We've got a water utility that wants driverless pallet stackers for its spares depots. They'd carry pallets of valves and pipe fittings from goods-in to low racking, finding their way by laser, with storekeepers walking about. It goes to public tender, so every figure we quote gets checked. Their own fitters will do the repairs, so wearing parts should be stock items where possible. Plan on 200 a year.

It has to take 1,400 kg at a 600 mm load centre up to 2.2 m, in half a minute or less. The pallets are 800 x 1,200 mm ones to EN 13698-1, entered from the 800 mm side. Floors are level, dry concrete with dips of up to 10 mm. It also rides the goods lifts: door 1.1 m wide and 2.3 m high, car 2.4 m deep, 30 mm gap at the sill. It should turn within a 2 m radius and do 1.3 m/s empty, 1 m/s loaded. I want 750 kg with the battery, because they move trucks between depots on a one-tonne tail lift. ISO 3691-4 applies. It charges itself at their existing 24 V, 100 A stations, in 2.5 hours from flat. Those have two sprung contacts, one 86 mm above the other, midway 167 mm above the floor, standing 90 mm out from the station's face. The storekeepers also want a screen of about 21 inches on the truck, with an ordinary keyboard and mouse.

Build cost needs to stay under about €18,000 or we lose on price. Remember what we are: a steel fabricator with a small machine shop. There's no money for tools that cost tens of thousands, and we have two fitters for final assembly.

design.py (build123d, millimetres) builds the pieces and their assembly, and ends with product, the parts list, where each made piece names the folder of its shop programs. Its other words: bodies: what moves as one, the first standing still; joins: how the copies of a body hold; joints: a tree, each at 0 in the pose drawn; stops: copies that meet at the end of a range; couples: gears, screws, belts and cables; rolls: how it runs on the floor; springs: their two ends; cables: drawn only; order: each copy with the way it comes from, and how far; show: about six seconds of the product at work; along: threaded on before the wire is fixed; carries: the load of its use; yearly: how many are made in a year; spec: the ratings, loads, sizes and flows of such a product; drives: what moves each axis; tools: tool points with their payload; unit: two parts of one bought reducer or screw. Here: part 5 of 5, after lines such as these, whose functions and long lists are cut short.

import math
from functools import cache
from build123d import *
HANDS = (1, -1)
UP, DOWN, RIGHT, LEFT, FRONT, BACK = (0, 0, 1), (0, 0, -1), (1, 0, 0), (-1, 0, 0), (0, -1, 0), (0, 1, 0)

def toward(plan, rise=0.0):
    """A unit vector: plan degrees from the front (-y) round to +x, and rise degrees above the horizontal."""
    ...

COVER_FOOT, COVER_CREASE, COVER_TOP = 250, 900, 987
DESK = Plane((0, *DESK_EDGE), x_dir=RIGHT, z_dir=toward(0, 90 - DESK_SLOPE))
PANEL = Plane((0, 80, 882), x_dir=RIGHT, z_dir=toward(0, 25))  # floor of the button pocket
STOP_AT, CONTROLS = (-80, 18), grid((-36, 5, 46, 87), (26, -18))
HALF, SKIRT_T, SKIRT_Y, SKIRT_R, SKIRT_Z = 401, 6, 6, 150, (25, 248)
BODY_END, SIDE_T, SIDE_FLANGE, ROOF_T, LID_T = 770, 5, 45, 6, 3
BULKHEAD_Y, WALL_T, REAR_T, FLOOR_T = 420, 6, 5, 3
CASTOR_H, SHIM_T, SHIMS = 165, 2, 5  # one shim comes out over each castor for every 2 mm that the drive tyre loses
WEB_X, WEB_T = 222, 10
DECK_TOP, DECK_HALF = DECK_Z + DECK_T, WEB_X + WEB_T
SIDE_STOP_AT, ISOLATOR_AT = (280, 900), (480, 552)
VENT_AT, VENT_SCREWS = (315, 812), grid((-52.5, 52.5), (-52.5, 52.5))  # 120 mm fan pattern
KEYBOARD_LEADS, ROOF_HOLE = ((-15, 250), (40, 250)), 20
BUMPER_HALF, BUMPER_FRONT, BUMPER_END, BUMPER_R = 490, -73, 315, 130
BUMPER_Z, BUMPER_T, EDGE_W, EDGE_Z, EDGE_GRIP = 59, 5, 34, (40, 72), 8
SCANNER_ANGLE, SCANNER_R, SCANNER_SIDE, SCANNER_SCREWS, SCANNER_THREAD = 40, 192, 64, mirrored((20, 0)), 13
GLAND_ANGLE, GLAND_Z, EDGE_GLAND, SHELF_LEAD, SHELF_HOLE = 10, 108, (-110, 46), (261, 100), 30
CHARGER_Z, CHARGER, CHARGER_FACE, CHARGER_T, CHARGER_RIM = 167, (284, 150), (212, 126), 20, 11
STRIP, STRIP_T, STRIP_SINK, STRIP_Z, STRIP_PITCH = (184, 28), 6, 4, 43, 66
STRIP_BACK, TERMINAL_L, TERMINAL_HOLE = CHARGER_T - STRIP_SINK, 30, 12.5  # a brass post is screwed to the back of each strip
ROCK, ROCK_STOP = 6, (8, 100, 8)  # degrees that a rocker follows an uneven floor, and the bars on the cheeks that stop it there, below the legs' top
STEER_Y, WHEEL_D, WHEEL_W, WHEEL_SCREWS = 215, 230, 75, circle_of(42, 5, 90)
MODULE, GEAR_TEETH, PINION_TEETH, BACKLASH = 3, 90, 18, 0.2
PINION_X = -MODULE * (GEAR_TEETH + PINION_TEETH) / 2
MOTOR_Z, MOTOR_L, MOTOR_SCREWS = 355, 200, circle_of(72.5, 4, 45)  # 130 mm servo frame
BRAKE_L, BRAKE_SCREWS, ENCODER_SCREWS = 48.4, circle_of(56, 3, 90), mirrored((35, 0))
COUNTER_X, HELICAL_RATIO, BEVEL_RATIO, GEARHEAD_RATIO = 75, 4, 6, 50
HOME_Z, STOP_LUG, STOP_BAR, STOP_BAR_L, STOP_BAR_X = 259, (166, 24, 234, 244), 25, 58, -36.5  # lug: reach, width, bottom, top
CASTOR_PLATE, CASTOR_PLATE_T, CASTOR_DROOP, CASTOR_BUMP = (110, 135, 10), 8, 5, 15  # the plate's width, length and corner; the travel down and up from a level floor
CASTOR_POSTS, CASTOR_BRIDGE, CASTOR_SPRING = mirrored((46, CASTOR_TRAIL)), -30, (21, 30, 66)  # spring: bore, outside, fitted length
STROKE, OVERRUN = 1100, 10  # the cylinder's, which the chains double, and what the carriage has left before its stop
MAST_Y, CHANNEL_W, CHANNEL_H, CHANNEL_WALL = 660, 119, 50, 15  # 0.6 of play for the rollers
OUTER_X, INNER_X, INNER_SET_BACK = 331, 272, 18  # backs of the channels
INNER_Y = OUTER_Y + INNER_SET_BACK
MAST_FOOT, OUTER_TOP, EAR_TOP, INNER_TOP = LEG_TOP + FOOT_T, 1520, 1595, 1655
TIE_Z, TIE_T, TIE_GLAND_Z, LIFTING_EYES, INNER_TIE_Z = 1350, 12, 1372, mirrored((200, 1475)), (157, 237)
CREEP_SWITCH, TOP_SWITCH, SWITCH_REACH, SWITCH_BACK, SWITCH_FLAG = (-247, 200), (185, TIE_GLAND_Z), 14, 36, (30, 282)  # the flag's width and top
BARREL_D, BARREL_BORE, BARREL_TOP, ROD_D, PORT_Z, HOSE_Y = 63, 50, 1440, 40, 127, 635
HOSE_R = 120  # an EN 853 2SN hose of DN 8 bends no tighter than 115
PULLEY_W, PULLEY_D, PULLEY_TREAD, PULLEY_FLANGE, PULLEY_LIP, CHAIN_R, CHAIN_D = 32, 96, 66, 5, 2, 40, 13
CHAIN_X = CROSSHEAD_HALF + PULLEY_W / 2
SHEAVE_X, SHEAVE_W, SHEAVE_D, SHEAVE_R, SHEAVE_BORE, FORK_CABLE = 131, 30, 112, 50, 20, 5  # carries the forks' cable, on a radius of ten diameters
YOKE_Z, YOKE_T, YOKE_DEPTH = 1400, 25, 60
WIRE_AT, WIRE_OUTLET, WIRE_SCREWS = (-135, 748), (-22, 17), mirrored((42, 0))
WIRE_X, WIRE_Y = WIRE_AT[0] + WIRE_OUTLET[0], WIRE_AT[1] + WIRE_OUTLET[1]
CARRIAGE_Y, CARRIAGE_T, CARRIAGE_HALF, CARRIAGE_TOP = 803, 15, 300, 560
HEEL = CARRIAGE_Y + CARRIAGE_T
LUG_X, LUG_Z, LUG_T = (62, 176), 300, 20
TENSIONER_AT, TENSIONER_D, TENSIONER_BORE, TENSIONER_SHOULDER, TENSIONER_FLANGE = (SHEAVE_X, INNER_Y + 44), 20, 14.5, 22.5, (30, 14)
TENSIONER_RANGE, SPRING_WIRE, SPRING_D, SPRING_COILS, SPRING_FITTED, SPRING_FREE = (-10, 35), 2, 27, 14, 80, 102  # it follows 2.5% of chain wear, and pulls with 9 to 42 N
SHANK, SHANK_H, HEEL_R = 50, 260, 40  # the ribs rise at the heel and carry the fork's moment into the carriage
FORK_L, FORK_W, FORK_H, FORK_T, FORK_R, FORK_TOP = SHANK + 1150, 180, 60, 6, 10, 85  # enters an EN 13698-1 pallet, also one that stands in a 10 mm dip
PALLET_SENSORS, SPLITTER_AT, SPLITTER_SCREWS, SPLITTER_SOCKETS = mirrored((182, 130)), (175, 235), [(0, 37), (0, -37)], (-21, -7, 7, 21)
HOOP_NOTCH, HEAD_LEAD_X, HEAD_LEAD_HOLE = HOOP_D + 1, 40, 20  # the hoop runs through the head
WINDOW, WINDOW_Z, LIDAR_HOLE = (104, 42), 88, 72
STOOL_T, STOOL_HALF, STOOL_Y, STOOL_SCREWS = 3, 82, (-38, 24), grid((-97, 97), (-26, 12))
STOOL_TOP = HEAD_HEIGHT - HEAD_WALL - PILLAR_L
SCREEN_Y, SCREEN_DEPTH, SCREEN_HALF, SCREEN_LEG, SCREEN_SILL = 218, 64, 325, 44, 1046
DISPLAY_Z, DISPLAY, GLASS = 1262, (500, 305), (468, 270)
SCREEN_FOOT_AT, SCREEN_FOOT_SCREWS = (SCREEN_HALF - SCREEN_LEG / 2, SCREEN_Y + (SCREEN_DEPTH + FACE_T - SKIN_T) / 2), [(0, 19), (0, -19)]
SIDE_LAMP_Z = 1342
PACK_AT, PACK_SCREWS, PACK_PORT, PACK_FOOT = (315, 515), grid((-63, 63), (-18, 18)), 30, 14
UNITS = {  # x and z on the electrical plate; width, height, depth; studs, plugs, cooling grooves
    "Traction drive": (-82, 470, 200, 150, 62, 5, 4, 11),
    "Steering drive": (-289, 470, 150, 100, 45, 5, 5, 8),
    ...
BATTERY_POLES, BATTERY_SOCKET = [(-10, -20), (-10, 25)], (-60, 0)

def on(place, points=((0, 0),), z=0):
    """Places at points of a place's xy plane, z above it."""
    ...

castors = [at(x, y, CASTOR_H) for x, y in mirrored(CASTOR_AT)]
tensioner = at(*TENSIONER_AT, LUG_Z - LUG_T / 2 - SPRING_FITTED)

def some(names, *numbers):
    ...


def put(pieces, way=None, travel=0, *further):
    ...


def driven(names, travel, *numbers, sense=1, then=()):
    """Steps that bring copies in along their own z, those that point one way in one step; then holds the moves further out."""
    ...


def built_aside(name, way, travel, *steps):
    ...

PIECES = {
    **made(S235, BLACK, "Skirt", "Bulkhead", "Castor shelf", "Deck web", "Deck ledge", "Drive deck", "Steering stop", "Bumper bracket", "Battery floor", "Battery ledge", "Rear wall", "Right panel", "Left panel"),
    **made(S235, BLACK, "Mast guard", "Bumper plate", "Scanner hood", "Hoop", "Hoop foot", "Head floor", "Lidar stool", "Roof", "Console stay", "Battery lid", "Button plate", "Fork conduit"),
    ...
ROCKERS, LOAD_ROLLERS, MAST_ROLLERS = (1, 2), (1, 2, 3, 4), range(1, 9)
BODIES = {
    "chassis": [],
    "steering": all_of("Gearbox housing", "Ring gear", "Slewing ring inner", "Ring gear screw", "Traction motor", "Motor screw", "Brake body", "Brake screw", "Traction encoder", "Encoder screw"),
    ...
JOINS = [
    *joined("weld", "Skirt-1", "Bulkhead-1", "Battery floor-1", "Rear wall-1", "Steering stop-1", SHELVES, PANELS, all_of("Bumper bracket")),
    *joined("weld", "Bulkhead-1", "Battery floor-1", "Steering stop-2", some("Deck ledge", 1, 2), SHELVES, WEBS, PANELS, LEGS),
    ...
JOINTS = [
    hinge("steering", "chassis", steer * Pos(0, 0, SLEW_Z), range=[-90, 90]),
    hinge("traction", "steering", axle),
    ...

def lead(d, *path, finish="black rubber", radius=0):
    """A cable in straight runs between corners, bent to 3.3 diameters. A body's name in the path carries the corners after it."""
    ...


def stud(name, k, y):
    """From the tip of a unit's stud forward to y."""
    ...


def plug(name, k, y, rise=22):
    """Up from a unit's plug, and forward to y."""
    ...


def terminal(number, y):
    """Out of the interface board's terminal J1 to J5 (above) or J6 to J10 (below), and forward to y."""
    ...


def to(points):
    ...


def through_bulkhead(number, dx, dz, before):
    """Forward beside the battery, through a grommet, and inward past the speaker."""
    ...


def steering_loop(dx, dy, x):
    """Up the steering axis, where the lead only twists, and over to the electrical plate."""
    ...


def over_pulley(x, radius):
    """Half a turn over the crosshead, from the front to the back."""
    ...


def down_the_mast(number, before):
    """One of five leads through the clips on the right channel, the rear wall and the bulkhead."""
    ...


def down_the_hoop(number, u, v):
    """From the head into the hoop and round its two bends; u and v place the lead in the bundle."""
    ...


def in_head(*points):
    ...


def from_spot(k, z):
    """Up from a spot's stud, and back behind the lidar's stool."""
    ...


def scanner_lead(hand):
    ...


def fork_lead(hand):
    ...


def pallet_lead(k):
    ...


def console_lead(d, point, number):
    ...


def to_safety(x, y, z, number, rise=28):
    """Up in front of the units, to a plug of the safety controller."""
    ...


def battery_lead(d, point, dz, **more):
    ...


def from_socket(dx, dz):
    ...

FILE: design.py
POWER, FOOT_Y, PUMP_STUD_Z = {"finish": "red rubber"}, SCREEN_FOOT_AT[1], PACK_AT[1] + 165
TERMINAL_BOX, ENCODER_TOP = (STEER_Y + 79, MOTOR_Z + 185), MOTOR_Z + MOTOR_L + BRAKE_L + 39
SWITCH_PLUG_Y, GRIP_Z = MAST_Y - SWITCH_BACK - 12, tensioner.position.Z - TENSIONER_FLANGE[1] - 20

# Supply rails
#   24 V traction, 250 A fused: battery, its connector, main fuse, main contactor; 25 and 35 mm2 leads. The precharge relay fills the drives'
#     capacitors before the contactor closes. Traction, steering and pump take 246 A together; the controller allows no traction peak while the pump runs.
#   24 V steering, 30 A fused, after the main contactor.
#   24 V charging, 100 A, 125 A fused: strips, charge contactor, charge fuse, main fuse; 25 mm2 leads. The strips are dead until the truck has docked.
#     A flat battery is unplugged under the lid and charged through its own plug.
#   24 V control, 20 A fused: converter (12.5 A). One outlet feeds the safety controller, the other the interface board (6.5 A, 10 A fused).
#     There each branch has a fuse of its own: J2 computer and its screen 4 A, J2 PoE switch 2.5 A, J3 forks 1 A, J4 height encoder 1 A, J5 lamps 1.5 A,
#     J7 valve 1.5 A, J9 fan 0.5 A, J10 speaker 1 A, the board's logic 0.5 A.
#   The switch on the right side works the battery's own relay through the connector's auxiliary contacts, and so cuts every rail. No rail touches the chassis.
# Motors and brakes
#   Traction motor (75 A, 190 A peak): traction drive, three 16 mm2 leads. Its encoder has one lead to that drive and one to the safety controller.
#   Brake (1.2 A): two outputs of the safety controller, one in each pole; no drive can hold it open.
#   Steering motor (11 A, 25 A peak): steering drive, a motor lead and an encoder lead; the encoder's second channel goes to the safety controller,
#     and the home sensor to the drive.
#   Pump motor (160 A): pump drive, which ramps the lift from creep to full speed; a high-side output on J7 enables it.
#   Proportional lowering valve (0.9 A, shut without current): pulsed by J7, through a contact of the safety controller.
# Stops
#   Three stop buttons, bumper edge, two scanners and the console's controls: safety controller, on two channels. Each drive has a lead from it with
#   both channels of safe torque off. A trip takes the torque off, cuts brake and lowering valve, and then opens both contactors. Their mirror
#   contacts come back in the coils' leads, and a welded one blocks the next start. J8 is a high-side output to an input of the safety controller:
#   it only asks for the charge contactor, which the safety controller switches, at standstill.
#   The safety controller trips above 0.3 m/s when the forks lead or the creep switch has lost the inner mast (0.2 m of fork lift), and above
#   0.6 m/s with more than 20 degrees of steering. The top switch stops the pump 10 mm before the end of the stroke.
# Sensors
#   Lidar and camera: a PoE Ethernet lead each, inside the hoop, to the radio switch. Spots: a third lead beside these, to J5, with the side lamps.
#   Fork tip and pallet sensors: splitter, tensioner, over the sheave to J3. Height encoder and battery: CAN, J4. Drives: CAN, J6. Fan J9, speaker J10.
#   Each terminal that carries CAN (J2, J4, J6) has a TVS array right behind it.
#   Keyboard and mouse: computer.
CABLES = [
    *[lead(CHAIN_D, (x, INNER_Y - CHAIN_R, YOKE_Z + YOKE_T + 52), *over_pulley(x, CHAIN_R), "carriage", (x, INNER_Y + CHAIN_R, LUG_Z + LUG_T / 2 + 52), finish="blackened steel", radius=CHAIN_R) for x in (CHAIN_X, -CHAIN_X)],  # LH0844 leaf chains, 19.6 wide, 44.5 kN each; drawn round
    lead(1.5, (WIRE_X, WIRE_Y, MAST_FOOT + 88), "carriage", (WIRE_X, WIRE_Y, LUG_Z - LUG_T / 2 - 18), finish="stainless steel"),  # the height encoder's wire
    lead(16, (PACK_AT[0] + PACK_PORT, BULKHEAD_Y + 26, PACK_AT[1]), (PACK_AT[0] + PACK_PORT, HOSE_Y, PACK_AT[1]), (PACK_AT[0] + PACK_PORT, HOSE_Y, PORT_Z), (24, HOSE_Y, PORT_Z), radius=HOSE_R),  # hydraulic hose, EN 853 2SN, DN 8
    # battery
    battery_lead(10, BATTERY_POLES[0], 18, **POWER), battery_lead(10, BATTERY_POLES[1], -18), battery_lead(5, BATTERY_SOCKET, 0),
    lead(10, *from_socket(0, 18), *through_bulkhead(0, 0, 14, 335), *to(stud("Main fuse", 1, 335)), **POWER),
    lead(10, *from_socket(0, -18), *through_bulkhead(0, 0, -14, 322), (160, 322, 745), *to(stud("Minus bar", 5, 335))),
    lead(5, *from_socket(-18, -4), (340, 600, 720), (340, ISOLATOR_AT[0], 680), (340, *ISOLATOR_AT), (HALF - 40, *ISOLATOR_AT)),
    lead(5, *from_socket(-18, 4), (340, 580, 900), *through_bulkhead(1, -20, 0, 334), (100, 334, 815), (-110, 330, 812), *to(terminal(4, 330))),
    # power
    lead(10, *stud("Main fuse", 0, 298), *to(stud("Main contactor", 0, 298)), **POWER),
    lead(9, *stud("Main contactor", 1, 300), (110, 306, 450), *to(stud("Traction drive", 4, 306)), **POWER),
    lead(9, *stud("Minus bar", 3, 324), (-42, 324, 500), *to(stud("Traction drive", 3, 302))),
    lead(10, *stud("Main contactor", 1, 288), *to(stud("Pump drive", 1, 294)), **POWER),
    lead(10, *stud("Minus bar", 4, 316), (69, 316, 560), *to(stud("Pump drive", 0, 306))),
    lead(10, *stud("Pump drive", 2, 190), (200, 190, PUMP_STUD_Z), (PACK_AT[0] - 12, 190, PUMP_STUD_Z), (PACK_AT[0] - 12, 226, PUMP_STUD_Z), **POWER),
    lead(10, *stud("Pump drive", 3, 170), (225, 170, PUMP_STUD_Z - 30), (PACK_AT[0] + 12, 170, PUMP_STUD_Z), (PACK_AT[0] + 12, 226, PUMP_STUD_Z)),
    lead(5, *stud("Main contactor", 1, 312), *to(stud("Steering fuse", 1, 314)), **POWER),
    lead(5, *stud("Steering fuse", 0, 356), (-198, 368, 586), (-198, 335, 432), *to(stud("Steering drive", 4, 335)), **POWER),
    lead(5, *stud("Minus bar", 0, 355), (-135, 335, 740), (-135, 335, 600), (-259, 335, 480), *to(stud("Steering drive", 3, 335))),
    lead(3, *stud("Control fuse", 0, 366), (-82, 366, 806), *to(stud("Precharge", 1, 358)), **POWER),
    lead(3, *stud("Precharge", 0, 320), (140, 320, 700), *to(stud("Main contactor", 1, 320)), **POWER),
    lead(9, (32, SKIRT_Y + TERMINAL_L - STRIP_BACK + 5, CHARGER_Z + STRIP_Z), (125, 30, CHARGER_Z + STRIP_Z), (125, 30, 385), (125, 275, 385), (125, 275, 580), *to(stud("Charge contactor", 0, 298)), **POWER),
    lead(9, (32, SKIRT_Y + TERMINAL_L - STRIP_BACK + 5, CHARGER_Z - STRIP_Z), (150, 30, CHARGER_Z - STRIP_Z), (150, 30, 385), (150, 260, 385), (150, 260, 720), *to(stud("Minus bar", 2, 345))),
    lead(9, *stud("Charge contactor", 1, 300), *to(stud("Charge fuse", 0, 312)), **POWER),
    lead(9, *stud("Charge fuse", 1, 338), *to(stud("Main fuse", 0, 338)), **POWER),
    lead(4, *stud("Main fuse", 0, 352), *to(stud("Control fuse", 1, 356)), **POWER),
    lead(4, *stud("Control fuse", 0, 358), (-13, 355, 806), *to(plug("Converter", 2, 355, 30)), **POWER),
    lead(4, *stud("Minus bar", 1, 362), *to(plug("Converter", 2, 362))),
    lead(6, *plug("Converter", 0, 345), *to(terminal(1, 345))),
    lead(5, *plug("Converter", 1, 334), *to_safety(-50, 334, 790, 0, 32)),
    # motors, brake and encoders
    *[lead(8, "steering", (dx, *TERMINAL_BOX), (dx, TERMINAL_BOX[0], 672), *steering_loop(dx, 0, x), (x, 324, 610), (x, 330, 565), *to(stud("Traction drive", k, 312)), finish="#e07818 rubber") for k, dx in enumerate((-9, 0, 9)) for x in [stud("Traction drive", k, 0)[0][0]]],
    lead(5, "steering", (-20, STEER_Y - 10, ENCODER_TOP), (-20, STEER_Y - 10, 662), *steering_loop(-5, -8, -107)[1:], (-107, 324, 610), *to(plug("Traction drive", 1, 335))),
    lead(5, "steering", (0, STEER_Y - 20, ENCODER_TOP), (0, STEER_Y - 20, 662), *steering_loop(0, -15, 0)[1:-1], *to(plug("Safety controller", 4, 290))),
    lead(4, "steering", (50, STEER_Y - 20, MOTOR_Z + MOTOR_L + BRAKE_L), (50, STEER_Y - 20, 664), *steering_loop(5, -8, 0)[:-1], *to(plug("Safety controller", 6, 296))),
    lead(7, (PINION_X, STEER_Y + 44, DECK_TOP + 178), (PINION_X, 310, DECK_TOP + 178), (-300, 320, 500), *to(stud("Steering drive", 1, 320))),
    lead(5, (PINION_X - 10, STEER_Y, DECK_TOP + 222), (PINION_X - 10, STEER_Y, 600), *to(plug("Steering drive", 2, 330))),
    lead(5, (PINION_X + 10, STEER_Y, DECK_TOP + 222), (PINION_X + 10, STEER_Y, 640), *to_safety(PINION_X + 10, 284, 740, 4, 34)),
    lead(4, (WEB_X + WEB_T + 24, STEER_Y, HOME_Z), (290, STEER_Y, HOME_Z), (290, STEER_Y, 370), (290, 80, 370), (-245, 80, 370), (-245, 80, 550), *to(plug("Steering drive", 1, 300))),
    # control
    lead(5, *terminal(6, 350), *to(plug("Steering drive", 0, 350))),
    lead(5, *plug("Steering drive", 3, 350), *to(plug("Traction drive", 0, 350))),
    lead(5, *plug("Traction drive", 3, 350), *to(plug("Pump drive", 0, 350))),
    lead(4, *terminal(7, 346), (-130, 346, 598), (110, 346, 598), *to(plug("Pump drive", 2, 346))),
    lead(6, *terminal(2, 335), *to(plug("Computer", 2, 335))),
    lead(4, *terminal(2, 321), (-277, 321, 962), *to(plug("Radio switch", 3, 321, 36))),
    lead(5, *plug("Computer", 5, 335), *to(plug("Safety controller", 0, 335))),
    lead(5, *plug("Computer", 4, 340, 34), *to(plug("Radio switch", 0, 340, 34))),
    lead(3, *terminal(9, 325), (15 - HALF, VENT_AT[0], 590), (15 - HALF, VENT_AT[0], VENT_AT[1] - 60)),
    lead(3, *terminal(10, 318), (-125, 318, 600), (-125, 318, 885), (250, 305, 885), (320, *VENT_AT), (HALF - SIDE_T - 42, *VENT_AT)),
    # stop circuit
    lead(5, *plug("Steering drive", 4, 326), *to_safety(-135, 326, 680, 5)),
    lead(5, *plug("Traction drive", 2, 338), *to_safety(-57, 338, 620, 5, 34)),
    lead(5, *plug("Pump drive", 1, 326), (30, 326, 600), *to_safety(30, 326, 700, 5, 40)),
    lead(4, *plug("Main contactor", 0, 325, 16), *to_safety(215, 312, 725, 7, 22)),
    lead(4, *plug("Charge contactor", 0, 330), *to_safety(80, 330, 790, 7)),
    lead(3, *plug("Precharge", 0, 338, 16), *to_safety(-95, 338, 840, 6, 34)),
    lead(4, *terminal(8, 314), *to_safety(-145, 314, 640, 6, 40)),
    lead(4, *terminal(7, 340), (-120, 340, 590), *to_safety(-120, 332, 700, 6)),
    lead(4, (PACK_AT[0] - 22, 240, PACK_AT[1]), (PACK_AT[0] - 22, 210, PACK_AT[1]), (230, 210, 590), *to_safety(228, 316, 590, 7, 34)),
    *[scanner_lead(hand) for hand in HANDS],
    lead(4, (EDGE_GLAND[0], BUMPER_FRONT + EDGE_W, EDGE_GLAND[1]), (EDGE_GLAND[0], 32, EDGE_GLAND[1]), (EDGE_GLAND[0], 32, 400), (EDGE_GLAND[0], 120, 660), (EDGE_GLAND[0], 250, 720), (EDGE_GLAND[0], 250, 890), *to(plug("Safety controller", 1, 290))),
    *[lead(4, (hand * (HALF - 40), *SIDE_STOP_AT), (hand * 250, *SIDE_STOP_AT), *to(plug("Safety controller", 3, 312 + 3 * hand))) for hand in HANDS],
    console_lead(4, STOP_AT, 3),
    *[console_lead(2.5, point, 1) for point in CONTROLS],
    lead(4, (CREEP_SWITCH[0], SWITCH_PLUG_Y, CREEP_SWITCH[1]), (CREEP_SWITCH[0], 592, CREEP_SWITCH[1]), (CREEP_SWITCH[0], 592, 260), (CREEP_SWITCH[0], 648, 340), (CREEP_SWITCH[0], 648, 920), (300, 648, 920), (340, 600, 920),
         *through_bulkhead(1, -12, 16, 328), *to(plug("Safety controller", 3, 328, 40))),
    lead(4, (TOP_SWITCH[0], SWITCH_PLUG_Y, TOP_SWITCH[1]), (TOP_SWITCH[0], 590, TOP_SWITCH[1]), (TOP_SWITCH[0], 590, 1440), (OUTER_X + 8, 600, 1440), *down_the_mast(4, 306), *to(plug("Safety controller", 3, 306, 34))),

    # head
    lead(6, *in_head((0, 0, STOOL_TOP), (0, 0, 70), (HEAD_LEAD_X + 3, -30, 55), (HEAD_LEAD_X + 3, -30, 16)), *down_the_hoop(0, -3.2, -1.5), *to(plug("Radio switch", 2, 320, 32))),
    lead(6, *in_head((0, STOOL_Y[0] - 8, WINDOW_Z - 48), (0, -24, WINDOW_Z - 48), (HEAD_LEAD_X - 8, -24, 16)), *down_the_hoop(1, 3.2, -1.5), *to(plug("Radio switch", 1, 314, 26))),
    lead(4, *from_spot(0, 48), *in_head((62, 35, 48), (HEAD_LEAD_X, -16, 48), (HEAD_LEAD_X, -16, 21)), *down_the_hoop(2, 0, 3.6), (-196, 304, 900), *to(terminal(5, 304))),
    lead(3, *from_spot(0, 58), *to(from_spot(1, 58))),
    # carriage; the forks' cable is a drag-chain type, gripped on the yoke and in the tensioner, with a slack loop to the splitter
    lead(FORK_CABLE, *terminal(3, 310), (-250, 310, 905), *to(down_the_mast(3, 302)), (OUTER_X + 8, 606, 1430), (SHEAVE_X, 604, 1430), (SHEAVE_X, 604, TIE_GLAND_Z), (SHEAVE_X, INNER_Y - SHEAVE_R, TIE_GLAND_Z), (SHEAVE_X, INNER_Y - SHEAVE_R, YOKE_Z + YOKE_T + 20)),
    lead(FORK_CABLE, (SHEAVE_X, INNER_Y - SHEAVE_R, YOKE_Z + YOKE_T + 20), *over_pulley(SHEAVE_X, SHEAVE_R), "tensioner", (*TENSIONER_AT, LUG_Z + 60), (*TENSIONER_AT, GRIP_Z), radius=SHEAVE_R),
    lead(FORK_CABLE, "tensioner", (*TENSIONER_AT, GRIP_Z), (*TENSIONER_AT, 138), "carriage", (SPLITTER_AT[0], CARRIAGE_Y - 10, 138), (SPLITTER_AT[0], CARRIAGE_Y - 10, SPLITTER_AT[1] - 45), radius=22),
    *[fork_lead(hand) for hand in HANDS],
    *[pallet_lead(k) for k in (0, 1)],
    lead(5, (WIRE_AT[0], WIRE_AT[1] - 30, PORT_Z), (WIRE_AT[0], 630, PORT_Z), (WIRE_AT[0], 630, 880), (300, 630, 880), (346, 600, 882), *through_bulkhead(1, -12, -16, 328), (100, 328, 808), (-110, 324, 804), *to(terminal(4, 324))),
    # screen and desk
    lead(7, (0, FOOT_Y + 14, DISPLAY_Z - 80), (0, FOOT_Y + 14, 1085), (4 - SCREEN_FOOT_AT[0], FOOT_Y, 1085), (4 - SCREEN_FOOT_AT[0], FOOT_Y, 952), *to(plug("Computer", 1, 330, 26))),
    *[lead(3, (hand * (SCREEN_HALF - 6), FOOT_Y, SIDE_LAMP_Z), (hand * 285, FOOT_Y, SIDE_LAMP_Z), (hand * (SCREEN_FOOT_AT[0] + 4), FOOT_Y, 1100), (hand * (SCREEN_FOOT_AT[0] + 4), FOOT_Y, 925), (-196, 292 + 3 * hand, 925), *to(terminal(5, 292 + 3 * hand))) for hand in HANDS],
    *[lead(3.5, DESK.from_local_coords(start), DESK.from_local_coords((*start[:2], 52)), (x, y, COVER_TOP + 16), (x, y, 966), *to(plug("Computer", k, 262 - 2 * k, 40))) for start, (x, y), k in zip(((-15, 122, 14), (228, 112, 25)), KEYBOARD_LEADS, (0, 3))],
]

# Screws and nuts go in with medium threadlocker, except in plastics and at terminals. Chains, hose and leads go in before the covers.
ORDER = [
    # the chassis is welded up, with its legs and outer mast
    put("Skirt"), put("Bulkhead", UP, 200), put("Castor shelf", UP, 100), put("Deck web", UP, 100), put("Deck ledge", UP, 20), put("Steering stop", UP, 30), put("Bumper bracket", DOWN, 40),
    put("Battery floor", UP, 200), put("Rear wall", UP, 200), put("Battery ledge", UP, 360),
    put("Leg", DOWN, 80), put("Cross tube, Mast knee", DOWN, 80), put("Leg cheek", UP, 80), put("Rocker stop", UP, 20), put("Mast foot", BACK, 130), put("Right channel, Left channel", BACK, 130),
    put("Mast ear", UP, 20), put("Mast tie", FRONT, 40), put("Mast crown", UP, 80), put("Right panel", RIGHT, 80), put("Left panel", LEFT, 80),
    # deck and running gear
    put("Drive deck", UP, 20), *driven("Deck screw", 40),
    *[step for k in (1, 2) for step in built_aside(
        f"castor {k}", DOWN, 190, put(some("Castor plate, Castor fork, Castor axle, Castor wheel", k) + some("Castor spring", 2 * k - 1, 2 * k)), *[put(some("Castor shim", k + 2 * n), UP, 10) for n in range(SHIMS)])],
    *driven("Castor screw", 180),
    *[step for k in ROCKERS for near in [(2 * k - 1, 2 * k)] for far in [(2 * k + 3, 2 * k + 4)] for step in built_aside(
        f"rocker {k}", DOWN, 90, put(some("Rocker plate", 2 * k)), put(some("Roller axle", *near), RIGHT, 20), put(some("Roller spacer", *far), RIGHT, 100),
        put(some("Roller bearing inner, Roller bearing outer", *far), RIGHT, 100), put(some("Load roller", *near), RIGHT, 100),
        put(some("Roller bearing inner, Roller bearing outer", *near), RIGHT, 40), put(some("Roller spacer", *near), RIGHT, 25), put(some("Rocker plate", 2 * k - 1), RIGHT, 20))],
    *driven("Rocker pin", 140, sense=-1), *driven("Pin shim", 14), *driven("Pin circlip", 12),
    # charging block and electrics
    *built_aside("charging block", FRONT, 50, put("Charging block"), put("Charging strip", FRONT, 15), *driven("Strip screw", 30), *driven("Terminal spacer", 35), *driven("Terminal screw", 25)),
    *driven("Block washer", 20), *driven("Block screw", 30), *driven("Cable lug", 18), *driven("Lug screw", 20), *driven("Cable gland", 20, 1, 2, 3, 4),
    *driven("Home sensor", 95), *driven("Home sensor nut", 80), put("Height encoder", UP, 30), *driven("Height encoder screw", 25),
    *driven("Mast switch", 30), *driven("Mast switch nut", 18, 1, 2), *driven("Mast switch nut", 50, 4),
    *driven("Mast switch nut", 60, 3, then=[(0, 0, 800)]), *driven("Battery socket, Battery plug", 10, then=[(0, 0, 240)]), *driven("Socket screw", 45, then=[(0, 0, 200)]),
    *built_aside("electrical plate", FRONT, 450, put("Electrical plate"), put(", ".join(UNITS), FRONT, 30), *driven("Unit screw", 80), *driven("Board standoff", 15), put("Interface board", FRONT, 20), *driven("Board screw", 15)),
    *driven("Plate screw", 25), put("Bulkhead grommet, Wall grommet, Encoder grommet", FRONT, 20), put("Shelf grommet", UP, 25),
    *driven("Side stop body, Side stop head", 50), *driven("Isolator", 50), *driven("Side switch nut", 45),
    # drive unit and steering
    {"group": "traction motor", "steps": [put("Traction motor, Traction rotor"), put("Motor key, Brake key", RIGHT, 12), put("Brake body, Brake disc", UP, 90), *driven("Brake screw", 70), put("Traction encoder", UP, 40), *driven("Encoder screw", 45)]},
    *built_aside("drive unit", DOWN, 640, put("Gearbox housing, Gearbox input, Gearbox countershaft, Gearbox output"), put("Wheel rim, Wheel tyre", LEFT, 160), *driven("Wheel screw", 55),
                 put("Ring gear", UP, 90), put("Slewing ring inner, Slewing ring outer", UP, 70), *driven("Ring gear screw", 75), put(["@traction motor"], UP, 60), *driven("Motor screw", 35)),
    *driven("Slewing ring screw", 45),
    *built_aside("steering motor", UP, 100, put("Steering gearhead, Steering motor, Steering rotor, Steering output"), *driven("Pinion key", 12), put("Pinion", DOWN, 35), put("Pinion washer", DOWN, 10), *driven("Pinion screw", 25)),
    *driven("Gearhead screw", 30),
    # carriage, cylinder and inner mast
    *[{"group": f"anchor {k}", "steps": [put(some("Chain anchor", k)), put(some("Anchor lock nut", k), DOWN, 65)]} for k in (1, 2, 3, 4)],
    *[{"group": f"fork {k}", "steps": [
        put(some("Fork", k)), put(some("Fork conduit", k), DOWN, 60), put(some("Fork rib", 2 * k - 1, 2 * k), DOWN, 330), put(some("Nose plate", k), BACK, 20), put(some("Fork nose", k), DOWN, 60)]} for k in (1, 2)],
    {"group": "carriage", "steps": [
        put("Carriage plate"), put("Carriage cheek, Anchor lug", FRONT, 30), put(["@fork 1", "@fork 2"], BACK, 30),
        *driven("Roller stub", 20, 3, 4, 5, 6), *driven("Roller shim", 30, 3, 4, 5, 6), *driven("Mast roller inner, Mast roller outer", 30, 3, 4, 5, 6), put(["@anchor 3", "@anchor 4"], UP, 60), *driven("Anchor nut", 35, 3, 4),
        *driven("Wire end", 15), *built_aside("tensioner", DOWN, 45, put("Tensioner"), *driven("Cable gland", 20, 5), put("Tension spring", UP, 125)), put("Tensioner circlip", UP, 12),
        put("Tip sensor", DOWN, 60), *driven("Tip sensor screw", 40), *driven("Pallet sensor", 25), *driven("Pallet sensor nut", 45), put("Splitter", FRONT, 20), *driven("Splitter screw", 35)]},
    {"group": "cylinder", "steps": [
        put("Cylinder barrel, Cylinder rod"), *built_aside("yoke", UP, 270, put("Mast yoke"), put("Yoke flange", FRONT, 20)), put(["@anchor 1", "@anchor 2"], UP, 60), *driven("Anchor nut", 35, 1, 2), *driven("Cable gland", 20, 6), put("Crosshead", UP, 90),
        *[step for k, way in enumerate((RIGHT, LEFT), 1) for step in built_aside(f"pulley {k}", way, 90, put(some("Chain pulley", k)), put(some("Pulley bearing inner, Pulley bearing outer", k), way, 35))],
        *driven("Pulley circlip", 60), put("Cable sheave", RIGHT, 45), *driven("Sheave circlip", 12), put("Chain keeper", UP, 45), put("Rod cap", UP, 40)]},
    # each inner channel is welded up with its two rails and straightened, and their tracks are ground, before it goes into the mast
    *[{"group": f"upright {k}", "steps": [put(some("Inner channel", k)), put(some("Inner rail", k, k + 2), way, 20)]} for k, way in enumerate((RIGHT, LEFT), 1)],
    *built_aside("inner mast", UP, 1560, put("Top beam"), put(["@upright 1", "@upright 2"], DOWN, 30), put("Inner tie", FRONT, 30),
                 *driven("Roller stub", 20, 1, 2), *driven("Roller shim", 30, 1, 2), *driven("Mast roller inner, Mast roller outer", 30, 1, 2),
                 put(["@cylinder"], BACK, 140), *driven("Cap sleeve", 70), *driven("Cap washer", 60), *driven("Cap screw", 80), put(["@carriage"], DOWN, 520)),
    *[step for k, way in enumerate((LEFT, RIGHT), 1) for step in built_aside(
        f"top roller {k}", UP, 200, put(some("Top stub", k)), put(some("Roller shim", k + 6), way, 30), put(some("Mast roller inner, Mast roller outer", k + 6), way, 30))],
    *driven("Stub dowel", 35), *driven("Top stub screw", 45), *driven("Yoke screw", 45), *driven("Barrel screw", 80, then=[(0, 150, 0)]), *driven("Burst valve", 130, then=[(0, 0, 900)]),
    put("Mast guard", FRONT, 30), *driven("Mast guard screw", 20), *driven("Cable clip", 20), *driven("Clip screw", 25),
    # power pack and battery
    {"group": "power pack", "steps": [put("Valve block, Pump motor, Oil tank"), *driven("Pump screw", 215)]}, put(["@power pack"], FRONT, 28, (0, 0, 80), (0, -430, 0)), *driven("Pack screw", 440),
    put("Fan", RIGHT, 15), put("Speaker", LEFT, 30), *driven("Fan screw", 45), *driven("Speaker screw", 30), *driven("Vent nut", 45, 1, 2, 3, 4), *driven("Vent nut", 12, 5, 6, 7, 8), put("Battery", UP, 750), *driven("Battery screw", 370),
    # bumper
    put("Bumper plate", FRONT, 340), *driven("Bumper screw", 35), *driven("Levelling screw", 15), put("Scanner hood", UP, 60),
    *[put(some("Scanner, Scanner window, Scanner lamp", k), toward(hand * (SCANNER_ANGLE + 90)), 120) for k, hand in enumerate(HANDS, 1)], *driven("Scanner screw", 25), put("Bumper edge", FRONT, 400),
    *driven("Fender", 20), *driven("Fender screw", 45),
    # hoop and head
    {"group": "lidar", "steps": [put("Lidar stool"), put("Lidar, Lidar window", UP, 20), *driven("Lidar screw", 18), put("Camera", FRONT, 20), *driven("Camera screw", 18), put("Pillar", UP, 20), *driven("Pillar screw", 20)]},
    *built_aside("head", UP, 40, put("Hoop"), put("Hoop foot", DOWN, 20), put("Head floor", DOWN, 20), put("Hoop grommet", FRONT, 15), put("Spot lamp, Spot lens", DOWN, 25), *driven("Spot nut", 20), put(["@lidar"], UP, 30), *driven("Stool screw", 16),
                 put("Head shell", UP, 240), put("Guard post", UP, 25), put("Lidar guard", UP, 15), *driven("Lidar guard screw", 18)),
    *driven("Hoop screw", 35), put("Crown grommet", DOWN, 32),
    # roof, screen and covers
    {"group": "screen", "steps": [
        put("Screen face"), put("Screen rim", BACK, 20), put("Screen sill", BACK, 70), put("Screen foot", BACK, 70), put("Screen back", BACK, 20), *driven("Side lamp", 25), *driven("Side lamp nut", 110, then=[(0, -60, 0)]),
        put("Touchscreen", FRONT, 75), *driven("Display screw", 18), put("Bezel", FRONT, 15), *driven("Bezel screw", 15), put("Name plate", FRONT, 10)]},
    *built_aside("roof", UP, 170, put("Roof"), put("Console stay", FRONT, 20), put("Roof grommet", UP, 12), put(["@screen"], UP, 20), *driven("Screen screw", 20), *driven("Screen grommet", 20)),
    *driven("Roof screw", 18), put("Battery lid", UP, 100, (0, -115, 0), (850, 0, 0)), *driven("Lid screw", 18), put("Cover", FRONT, 300), *driven("Cover washer", 8), *driven("Cover screw", 18),
    *built_aside("console", FRONT, 230, put("Console"), put("Desk tray", BACK, 110), put("Button plate", PANEL.z_dir, 8), *driven("Legend plate", 8), *driven("Stop button body, Stop button head", 50),
                 *driven("Push button", 50), *driven("Selector", 50), *driven("Key switch", 50), *driven("Switch nut", 42)),
    *driven("Console screw", 18), put("Keyboard, Mouse", DESK.z_dir, 20),
]

PAYLOAD, LOAD_CENTRE = 1400, 600
product = {
    "name": "Automatic pallet stacker",
    "yearly": 200,
    "pieces": PIECES,
    "bodies": BODIES,
    "joins": JOINS,
    "joints": JOINTS,
    "stops": [
        *[{"joint": "lift", "at": end, "between": ["Cylinder rod-1", "Cylinder barrel-1"]} for end in (0, STROKE)],
        {"joint": "carriage", "at": 0, "between": ["Carriage cheek-1", "Mast foot-1"]},
        {"joint": "carriage", "at": STROKE + OVERRUN, "between": ["Carriage cheek-1", "Top beam-1"]},
        *[{"joint": f"rocker {k}", "at": way * ROCK, "between": [f"Rocker plate-{2 * k}", f"Rocker stop-{2 * k}"]} for k in ROCKERS for way in HANDS],
        *[{"joint": f"castor axle {k}", "at": end, "between": [f"Castor axle-{k}", f"Castor fork-{k}"]} for k in (1, 2) for end in (-CASTOR_DROOP, CASTOR_BUMP)],
        *[{"joint": "tensioner", "at": end, "between": [piece, "Anchor lug-1"]} for end, piece in zip(TENSIONER_RANGE, ("Tensioner circlip-1", "Tensioner-1"))],
    ],
    "springs": [
        {"copy": "Tension spring-1", "from": ["carriage", [*TENSIONER_AT, LUG_Z - LUG_T / 2]], "to": ["tensioner", list(tensioner.position)]},
        *[{"copy": f"Castor spring-{2 * k - 1 + n}", "from": [f"castor {k}", list(top.position)], "to": [f"castor axle {k}", list(top.position - Vector(0, 0, CASTOR_SPRING[2]))]}
          for k, place in enumerate(castors, 1) for n, top in enumerate(on(place, CASTOR_POSTS, CASTOR_BRIDGE))],
    ],
    "couples": [
        {"follows": "countershaft", "drive": "traction", "ratio": BEVEL_RATIO, "between": ["Gearbox countershaft-1", "Gearbox output-1"], "unit": True},
        {"follows": "traction rotor", "drive": "countershaft", "ratio": -HELICAL_RATIO, "between": ["Gearbox input-1", "Gearbox countershaft-1"], "unit": True},
        {"follows": "pinion", "drive": "steering", "ratio": -GEAR_TEETH / PINION_TEETH, "between": ["Pinion-1", "Ring gear-1"]},
        {"follows": "steering rotor", "drive": "pinion", "ratio": GEARHEAD_RATIO, "between": ["Steering rotor-1", "Steering output-1"], "unit": True},
        {"follows": "carriage", "drive": "lift", "ratio": 1, "cable": True},
    ],
    "drives": [
        {"joint": "traction", "by": ["Traction motor-1", "Traction rotor-1"], "rated": 109, "peak": 270, "speed": 750, "brake": True},
        {"joint": "steering", "by": ["Steering motor-1", "Steering rotor-1"], "rated": 140, "peak": 300, "speed": 72},
        {"joint": "lift", "by": ["Cylinder barrel-1", "Cylinder rod-1"], "rated": 33000, "peak": 35000, "speed": 85},  # 170 and 180 bar; up to 85 empty and 58 laden; the pack's valves hold the load
    ],
    "tools": [{"on": "Fork-1", "at": [0, HEEL + SHANK + LOAD_CENTRE, FORK_TOP], "payload_kg": PAYLOAD}],  # the load centre, midway between the two blades
    "rolls": {"along": [0, -1, 0], "driven_by": "traction", "wheels": [
        ["traction", "Wheel tyre-1"], *[[f"castor wheel {k}", f"Castor wheel-{k}"] for k in (1, 2)], *[[f"load roller {k}", f"Load roller-{k}"] for k in LOAD_ROLLERS]]},
    "cables": CABLES,
    "order": ORDER,
    "show": [
        {"move": {"traction": -300}, "seconds": 1.5},
        {"move": {"lift": 700}, "seconds": 2},
        {"move": {"traction": 0}, "seconds": 1.5},
        {"move": {"steering": 60}, "seconds": 0.8},
        {"move": {"steering": 0, "lift": 0}, "seconds": 1.7},
    ],
    "carries": [{"on": some("Fork", 1, 2), "newtons": round(PAYLOAD * 9.81)}],
    "spec": {"grams": 750000, "size": [2 * BUMPER_HALF, None, None], "volts": 24},
}
